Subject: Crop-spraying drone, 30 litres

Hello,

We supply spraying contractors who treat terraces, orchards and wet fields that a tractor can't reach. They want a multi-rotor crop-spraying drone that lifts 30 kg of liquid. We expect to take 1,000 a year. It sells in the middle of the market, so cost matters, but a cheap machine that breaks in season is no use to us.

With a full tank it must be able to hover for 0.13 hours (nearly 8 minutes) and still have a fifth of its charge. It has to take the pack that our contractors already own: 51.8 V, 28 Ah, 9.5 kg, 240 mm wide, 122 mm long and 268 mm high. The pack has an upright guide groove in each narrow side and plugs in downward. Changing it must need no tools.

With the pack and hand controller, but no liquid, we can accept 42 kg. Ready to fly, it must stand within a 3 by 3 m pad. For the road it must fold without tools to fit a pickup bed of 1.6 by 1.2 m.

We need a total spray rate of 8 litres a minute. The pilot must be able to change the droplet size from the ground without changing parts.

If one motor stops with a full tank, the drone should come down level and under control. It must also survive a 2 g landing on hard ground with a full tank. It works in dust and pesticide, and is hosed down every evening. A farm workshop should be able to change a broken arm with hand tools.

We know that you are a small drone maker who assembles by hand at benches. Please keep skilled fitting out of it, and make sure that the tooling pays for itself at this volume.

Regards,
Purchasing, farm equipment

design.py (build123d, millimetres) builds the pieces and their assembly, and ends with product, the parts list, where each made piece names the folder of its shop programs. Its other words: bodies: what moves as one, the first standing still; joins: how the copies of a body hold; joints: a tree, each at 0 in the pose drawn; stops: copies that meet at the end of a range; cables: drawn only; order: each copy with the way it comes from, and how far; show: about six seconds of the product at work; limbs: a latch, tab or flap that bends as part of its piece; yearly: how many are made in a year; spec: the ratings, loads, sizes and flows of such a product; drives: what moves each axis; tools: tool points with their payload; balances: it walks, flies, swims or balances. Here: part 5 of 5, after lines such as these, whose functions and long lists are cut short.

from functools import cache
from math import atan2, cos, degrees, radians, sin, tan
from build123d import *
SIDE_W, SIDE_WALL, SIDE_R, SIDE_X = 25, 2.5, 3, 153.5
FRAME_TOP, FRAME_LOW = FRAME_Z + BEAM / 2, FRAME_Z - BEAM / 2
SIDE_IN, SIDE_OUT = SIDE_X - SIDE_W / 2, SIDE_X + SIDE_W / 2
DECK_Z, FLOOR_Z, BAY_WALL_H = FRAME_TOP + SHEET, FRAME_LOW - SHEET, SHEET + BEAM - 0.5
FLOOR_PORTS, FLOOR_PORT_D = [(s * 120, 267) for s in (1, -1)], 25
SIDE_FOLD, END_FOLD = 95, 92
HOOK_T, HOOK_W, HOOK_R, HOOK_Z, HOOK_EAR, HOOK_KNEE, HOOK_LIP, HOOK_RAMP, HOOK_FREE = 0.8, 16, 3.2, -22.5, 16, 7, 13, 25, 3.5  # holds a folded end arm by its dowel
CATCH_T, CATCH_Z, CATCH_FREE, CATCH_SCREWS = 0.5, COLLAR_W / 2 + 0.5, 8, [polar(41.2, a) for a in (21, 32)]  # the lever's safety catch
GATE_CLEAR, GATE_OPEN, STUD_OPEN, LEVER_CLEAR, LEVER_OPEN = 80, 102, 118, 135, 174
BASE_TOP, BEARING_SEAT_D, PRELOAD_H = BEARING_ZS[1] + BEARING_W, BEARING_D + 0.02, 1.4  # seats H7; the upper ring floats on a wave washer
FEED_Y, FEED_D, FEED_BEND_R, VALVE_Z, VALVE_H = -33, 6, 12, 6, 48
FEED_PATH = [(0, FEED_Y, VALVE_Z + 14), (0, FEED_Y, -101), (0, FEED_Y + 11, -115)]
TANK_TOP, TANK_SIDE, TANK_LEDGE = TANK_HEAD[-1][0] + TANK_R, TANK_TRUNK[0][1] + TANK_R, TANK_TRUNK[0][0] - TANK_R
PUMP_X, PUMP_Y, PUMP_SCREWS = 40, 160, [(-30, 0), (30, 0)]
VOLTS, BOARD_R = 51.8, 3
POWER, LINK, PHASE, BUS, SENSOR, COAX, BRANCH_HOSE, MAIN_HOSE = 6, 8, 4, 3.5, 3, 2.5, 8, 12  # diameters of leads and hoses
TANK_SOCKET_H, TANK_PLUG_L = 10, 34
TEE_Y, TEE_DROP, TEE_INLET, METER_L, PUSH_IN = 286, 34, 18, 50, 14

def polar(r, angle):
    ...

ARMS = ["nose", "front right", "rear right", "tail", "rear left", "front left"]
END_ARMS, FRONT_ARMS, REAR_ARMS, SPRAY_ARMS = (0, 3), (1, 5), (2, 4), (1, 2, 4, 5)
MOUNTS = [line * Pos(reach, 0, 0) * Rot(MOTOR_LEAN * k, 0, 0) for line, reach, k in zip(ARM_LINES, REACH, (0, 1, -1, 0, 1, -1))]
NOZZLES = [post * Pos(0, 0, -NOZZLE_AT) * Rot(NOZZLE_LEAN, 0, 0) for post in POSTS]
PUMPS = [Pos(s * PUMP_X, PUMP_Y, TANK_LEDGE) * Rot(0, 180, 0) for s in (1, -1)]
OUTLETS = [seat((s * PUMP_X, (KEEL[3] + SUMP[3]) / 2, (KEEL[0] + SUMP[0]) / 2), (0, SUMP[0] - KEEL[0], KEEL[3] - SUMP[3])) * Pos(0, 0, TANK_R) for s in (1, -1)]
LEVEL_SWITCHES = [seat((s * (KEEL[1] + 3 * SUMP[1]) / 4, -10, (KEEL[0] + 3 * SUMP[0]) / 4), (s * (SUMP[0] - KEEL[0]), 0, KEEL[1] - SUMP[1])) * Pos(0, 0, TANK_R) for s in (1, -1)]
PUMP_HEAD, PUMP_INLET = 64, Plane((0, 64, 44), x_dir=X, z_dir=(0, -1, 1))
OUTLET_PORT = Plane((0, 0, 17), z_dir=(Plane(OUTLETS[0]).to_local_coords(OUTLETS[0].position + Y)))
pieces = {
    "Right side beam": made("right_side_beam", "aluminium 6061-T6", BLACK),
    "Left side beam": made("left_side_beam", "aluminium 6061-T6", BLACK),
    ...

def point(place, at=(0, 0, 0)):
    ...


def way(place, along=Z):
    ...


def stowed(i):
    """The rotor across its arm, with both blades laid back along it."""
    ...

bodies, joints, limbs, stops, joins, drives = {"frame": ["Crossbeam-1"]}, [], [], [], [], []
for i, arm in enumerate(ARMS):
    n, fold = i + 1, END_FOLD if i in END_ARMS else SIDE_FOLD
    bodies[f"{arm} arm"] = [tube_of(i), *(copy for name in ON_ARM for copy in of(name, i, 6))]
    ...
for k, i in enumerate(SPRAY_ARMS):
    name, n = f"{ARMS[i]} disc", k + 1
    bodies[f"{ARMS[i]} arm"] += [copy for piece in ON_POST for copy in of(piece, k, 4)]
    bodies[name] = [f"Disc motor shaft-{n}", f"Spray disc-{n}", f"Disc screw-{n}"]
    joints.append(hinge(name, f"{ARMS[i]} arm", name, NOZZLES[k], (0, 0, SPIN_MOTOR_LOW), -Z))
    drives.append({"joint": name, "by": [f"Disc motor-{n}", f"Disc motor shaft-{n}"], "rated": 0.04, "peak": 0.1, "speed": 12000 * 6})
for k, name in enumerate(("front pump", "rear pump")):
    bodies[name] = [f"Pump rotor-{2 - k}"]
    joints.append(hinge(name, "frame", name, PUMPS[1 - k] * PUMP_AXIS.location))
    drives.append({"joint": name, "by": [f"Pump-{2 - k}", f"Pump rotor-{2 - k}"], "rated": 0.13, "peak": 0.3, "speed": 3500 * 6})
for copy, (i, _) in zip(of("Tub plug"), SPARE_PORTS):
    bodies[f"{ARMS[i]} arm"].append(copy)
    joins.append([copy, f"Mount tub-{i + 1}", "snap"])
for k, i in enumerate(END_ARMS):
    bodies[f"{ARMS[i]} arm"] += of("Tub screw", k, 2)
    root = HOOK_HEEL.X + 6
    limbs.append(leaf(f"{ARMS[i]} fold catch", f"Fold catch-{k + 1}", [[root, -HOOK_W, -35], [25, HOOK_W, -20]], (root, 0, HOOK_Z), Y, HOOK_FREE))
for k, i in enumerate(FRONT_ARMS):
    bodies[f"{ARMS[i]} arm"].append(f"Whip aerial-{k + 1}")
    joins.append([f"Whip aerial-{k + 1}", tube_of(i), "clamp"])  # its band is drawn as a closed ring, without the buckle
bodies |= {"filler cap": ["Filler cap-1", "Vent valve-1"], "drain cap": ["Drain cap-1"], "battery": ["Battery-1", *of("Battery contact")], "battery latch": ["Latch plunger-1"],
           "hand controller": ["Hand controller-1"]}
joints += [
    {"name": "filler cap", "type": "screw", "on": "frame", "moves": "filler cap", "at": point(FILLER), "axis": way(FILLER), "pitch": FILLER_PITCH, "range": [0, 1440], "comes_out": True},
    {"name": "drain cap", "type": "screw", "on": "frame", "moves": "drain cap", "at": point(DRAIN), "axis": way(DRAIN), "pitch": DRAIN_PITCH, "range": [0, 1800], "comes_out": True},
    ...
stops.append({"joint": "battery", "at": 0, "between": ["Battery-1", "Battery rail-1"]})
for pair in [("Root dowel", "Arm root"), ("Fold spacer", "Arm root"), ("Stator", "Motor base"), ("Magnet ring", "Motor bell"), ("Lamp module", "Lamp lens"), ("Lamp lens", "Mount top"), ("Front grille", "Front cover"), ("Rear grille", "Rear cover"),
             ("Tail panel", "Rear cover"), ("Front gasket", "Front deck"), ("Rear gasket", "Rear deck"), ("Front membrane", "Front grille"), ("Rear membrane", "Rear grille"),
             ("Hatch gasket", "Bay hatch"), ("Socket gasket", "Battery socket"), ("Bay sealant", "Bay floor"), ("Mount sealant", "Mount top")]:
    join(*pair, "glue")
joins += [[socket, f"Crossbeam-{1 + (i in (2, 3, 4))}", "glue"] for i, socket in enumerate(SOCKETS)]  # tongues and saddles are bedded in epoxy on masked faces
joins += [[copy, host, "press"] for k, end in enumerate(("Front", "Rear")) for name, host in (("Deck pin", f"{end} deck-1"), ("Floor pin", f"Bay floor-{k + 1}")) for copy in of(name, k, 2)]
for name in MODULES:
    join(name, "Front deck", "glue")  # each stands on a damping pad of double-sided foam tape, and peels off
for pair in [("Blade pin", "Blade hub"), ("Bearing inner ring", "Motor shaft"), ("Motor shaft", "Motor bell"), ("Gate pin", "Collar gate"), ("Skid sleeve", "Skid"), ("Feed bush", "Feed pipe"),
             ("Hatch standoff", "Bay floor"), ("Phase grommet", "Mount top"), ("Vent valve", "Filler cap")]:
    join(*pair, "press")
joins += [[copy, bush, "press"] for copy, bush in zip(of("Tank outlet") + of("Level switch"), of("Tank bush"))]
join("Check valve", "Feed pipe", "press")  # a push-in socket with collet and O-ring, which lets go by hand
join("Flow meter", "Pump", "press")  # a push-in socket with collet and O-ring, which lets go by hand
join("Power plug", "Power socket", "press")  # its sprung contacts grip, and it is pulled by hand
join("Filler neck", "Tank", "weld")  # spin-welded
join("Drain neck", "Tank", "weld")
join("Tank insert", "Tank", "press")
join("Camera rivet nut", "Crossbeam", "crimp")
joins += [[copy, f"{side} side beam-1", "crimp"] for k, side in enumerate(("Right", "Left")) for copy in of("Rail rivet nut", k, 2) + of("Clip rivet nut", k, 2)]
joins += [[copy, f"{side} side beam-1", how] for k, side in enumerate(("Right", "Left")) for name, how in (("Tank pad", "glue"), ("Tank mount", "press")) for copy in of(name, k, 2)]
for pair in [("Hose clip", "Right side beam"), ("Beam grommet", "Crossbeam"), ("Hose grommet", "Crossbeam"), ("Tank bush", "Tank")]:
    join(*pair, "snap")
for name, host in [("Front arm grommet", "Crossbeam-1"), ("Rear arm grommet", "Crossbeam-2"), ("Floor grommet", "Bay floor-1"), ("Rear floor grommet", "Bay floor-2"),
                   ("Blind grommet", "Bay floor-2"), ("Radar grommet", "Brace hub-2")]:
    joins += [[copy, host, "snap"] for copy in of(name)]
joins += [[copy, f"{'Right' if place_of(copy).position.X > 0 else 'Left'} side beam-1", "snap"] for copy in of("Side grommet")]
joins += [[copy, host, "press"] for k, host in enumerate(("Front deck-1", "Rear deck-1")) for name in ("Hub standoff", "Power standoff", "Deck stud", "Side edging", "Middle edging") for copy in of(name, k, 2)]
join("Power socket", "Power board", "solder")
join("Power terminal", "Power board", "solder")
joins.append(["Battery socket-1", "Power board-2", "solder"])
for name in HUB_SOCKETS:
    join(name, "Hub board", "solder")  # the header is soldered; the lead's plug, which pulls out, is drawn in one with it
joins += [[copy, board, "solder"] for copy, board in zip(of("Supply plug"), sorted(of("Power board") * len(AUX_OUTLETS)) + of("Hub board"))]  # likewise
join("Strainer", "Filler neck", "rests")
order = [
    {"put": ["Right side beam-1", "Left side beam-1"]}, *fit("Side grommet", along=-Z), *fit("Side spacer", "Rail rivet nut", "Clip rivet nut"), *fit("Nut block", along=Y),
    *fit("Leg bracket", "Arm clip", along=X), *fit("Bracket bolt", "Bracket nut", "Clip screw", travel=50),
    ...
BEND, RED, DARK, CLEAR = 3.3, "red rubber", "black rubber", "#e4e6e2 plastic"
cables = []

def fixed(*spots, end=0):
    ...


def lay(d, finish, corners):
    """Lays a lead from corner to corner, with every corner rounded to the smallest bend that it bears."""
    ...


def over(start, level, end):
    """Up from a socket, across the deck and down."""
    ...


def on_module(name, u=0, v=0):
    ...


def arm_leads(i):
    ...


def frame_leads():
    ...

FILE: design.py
def spray_lines():
    (px, py), meter_z = FLOOR_PORTS[1], TANK_LEDGE + 10
    head_y = PUMP_Y + PUMP_HEAD

    def drop(k):
        u, v = polar(5.5, 60 * k)
        return [(px + u, py + v, FLOOR_Z - TANK_PLUG_L - z) for z in (0, 16 - u)]

    lay(POWER, DARK, fixed(*over(on_module("Spray controller", -6, -8), 2, (px, py, FLOOR_Z + TANK_SOCKET_H))))
    for k, s in enumerate((1, -1)):
        x = s * PUMP_X
        for n, z, face in ((1 + k, TANK_LEDGE - 22, 16), (5 * k, meter_z + 19, 13)):
            lay(SENSOR, DARK, fixed(*drop(n), (x, head_y + 33 - 4 * k, z), (x, head_y + face, z)))
        x, y, z = (LEVEL_SWITCHES[k] * Pos(0, 0, 7)).position
        across = [(-PUMP_X, head_y - 18, 480)] if s > 0 else []
        lay(SENSOR, DARK, fixed(*drop(4 - k), *across, (x, head_y - 22, 440), (x, head_y - 22, TANK_LEDGE - 10), (x, 130, z), (x, y + 15, z)))
        port, inlet = Plane(OUTLETS[k] * OUTLET_PORT.location), Plane(PUMPS[k] * PUMP_INLET.location)
        knee = inlet.offset((port.origin.Z - inlet.origin.Z) / inlet.z_dir.Z)
        lay(MAIN_HOSE, DARK, fixed(port.offset(24 - PUSH_IN).origin, knee.origin, inlet.offset(24 - PUSH_IN).origin))
    top, tee, clips = meter_z + METER_L, FLOOR_Z - TEE_INLET, FRAME_LOW - 9
    lay(MAIN_HOSE, DARK, fixed((-PUMP_X, head_y, top - PUSH_IN), (-PUMP_X, head_y, top + 12), (-92, TEE_Y, tee), (PUSH_IN - 24, TEE_Y, tee)))
    lay(MAIN_HOSE, DARK, fixed((PUMP_X, head_y, top - PUSH_IN), (PUMP_X, head_y, top + 38), (SIDE_IN + 2, 202, top + 70), (SIDE_X, 120, clips), (SIDE_X, -150, clips),
                               (SIDE_IN - 6, -215, tee), (SIDE_IN - 6, -TEE_Y, tee), (24 - PUSH_IN, -TEE_Y, tee)))


# Rails
#   51.8 V main, 170 A hovering with a full tank, 540 A for seconds: battery (700 A; switch, fuse and protection inside; its switch cuts every drive) -
#     socket (600 A) - rear power board - two 16 mm2 link cables a pole, 135 A each at most, on 160 A terminals - front power board.
#     Each board feeds three speed controllers through 90 A plugs and 8 mm2 leads: 28 A each in hover, 90 A for seconds.
#   51.8 V flight control, 0.3 A: a 3 A fuse and a lead of its own from the front power board to the power module.
#   51.8 V pumps, 2.4 A, 5.5 A at most: a 10 A fuse and a lead of its own to the spray controller.
#   51.8 V hubs, 2.8 A, 6.4 A at most: a 15 A fuse on each power board; on the hub each four-pin socket has a 3 A fuse of its own.
#   5 V, 5 A: the power module, for flight controller, radio and satellite receiver. 12 V, 0.1 A: each speed controller, for its lamp.
# Buses: five-core leads without supply take both from the flight controller to the front hub, and on to the rear hub.
#   Motor CAN, three-pin sockets without supply: the six speed controllers, and the battery's current, charge and temperature.
#   Payload CAN, four-pin sockets: disc motors, cameras, radar and spray controller.
# Loads
#   Rotor motors: three phase leads from the speed controller under each. No encoders or brakes.
#   Disc motors (drivers inside, 1.2 A), cameras and radar: one lead each from the hub of their end.
#   Pumps (drivers inside, 1.2 A), flow meters and level switches: one lead each from the tank's plug, whose socket is wired to the spray controller.
#   Whip aerials and the video of both cameras: coax to the radio. Satellite antennas: coax to the receiver.
# A lead of several cores is one cable here, and the plugs at the bought units are left out
for i in range(6):
    arm_leads(i)
frame_leads()
spray_lines()

DRIVEN, RUN = [drive["joint"] for drive in drives], 1800


def all_arms(joint, angle):
    return {f"{arm} {joint}": angle for arm in ARMS}


STOWED = {name: angle for i in range(6) for name, angle in stowed(i).items()}
HOOKS = [f"{ARMS[i]} fold catch" for i in END_ARMS]
show = [
    {"move": {"hand controller": 300}, "seconds": 0.5},
    {"light": True, "seconds": 0.3},
    {"move": {name: RUN + STOWED.get(name, 0) for name in DRIVEN}, "seconds": 3.5, "steady": True},
    {"move": {name: angle for name, angle in STOWED.items() if name not in DRIVEN} | all_arms("catch", CATCH_FREE), "seconds": 0.5},
    {"move": all_arms("lever", LEVER_CLEAR), "seconds": 0.4},
    {"move": all_arms("stud", STUD_OPEN) | all_arms("catch", 0) | dict.fromkeys(HOOKS, HOOK_FREE), "seconds": 0.3}]
for pair, angle in ((REAR_ARMS, SIDE_FOLD), (FRONT_ARMS, SIDE_FOLD), (END_ARMS, END_FOLD)):
    show += [{"move": {f"{ARMS[i]} gate": GATE_CLEAR for i in pair}, "seconds": 0.2}, {"move": {f"{ARMS[i]} fold": angle for i in pair}, "seconds": 0.8}]
show.append({"move": dict.fromkeys(HOOKS, 0), "seconds": 0.2})

product = {
    "name": "Six-rotor crop-spraying drone, 30 litres",
    "yearly": 1000,
    "pieces": pieces, "bodies": bodies, "joins": joins, "joints": joints, "limbs": limbs, "stops": stops, "drives": drives, "cables": cables, "order": order, "show": show,
    "balances": True,
    "tools": [{"on": "Tank-1", "at": [0, 62, 540], "payload_kg": 30}],
    "spec": {"grams": 37650, "volts": VOLTS, "watts": 8800, "run_hours": 0.13,  # hovering with a full tank, with a fifth of the charge left
             "flows": [{"of": "water", "bar": 0.05, "in": point(OUTLETS[0], (0, 0, -4)), "out": point(OUTLETS[0] * OUTLET_PORT.location, (0, 0, 23)), "bore": 7},
                       {"of": "water", "bar": 2, "in": point(NOZZLES[0], (0, FEED_Y, VALVE_Z + VALVE_H - 2)), "out": point(NOZZLES[0], Vector(FEED_PATH[2]) + Vector(0, -0.6, 0.8)), "bore": 3}],
             "loads": [{"on": "Tank-1", "newtons": 300, "way": [0, 0, -1]},
                       *({"on": f"Motor base-{i + 1}", "newtons": 215, "way": way(MOUNTS[i]), "at": point(MOUNTS[i], (0, 0, BASE_TOP))} for i in (0, 1))]},
}
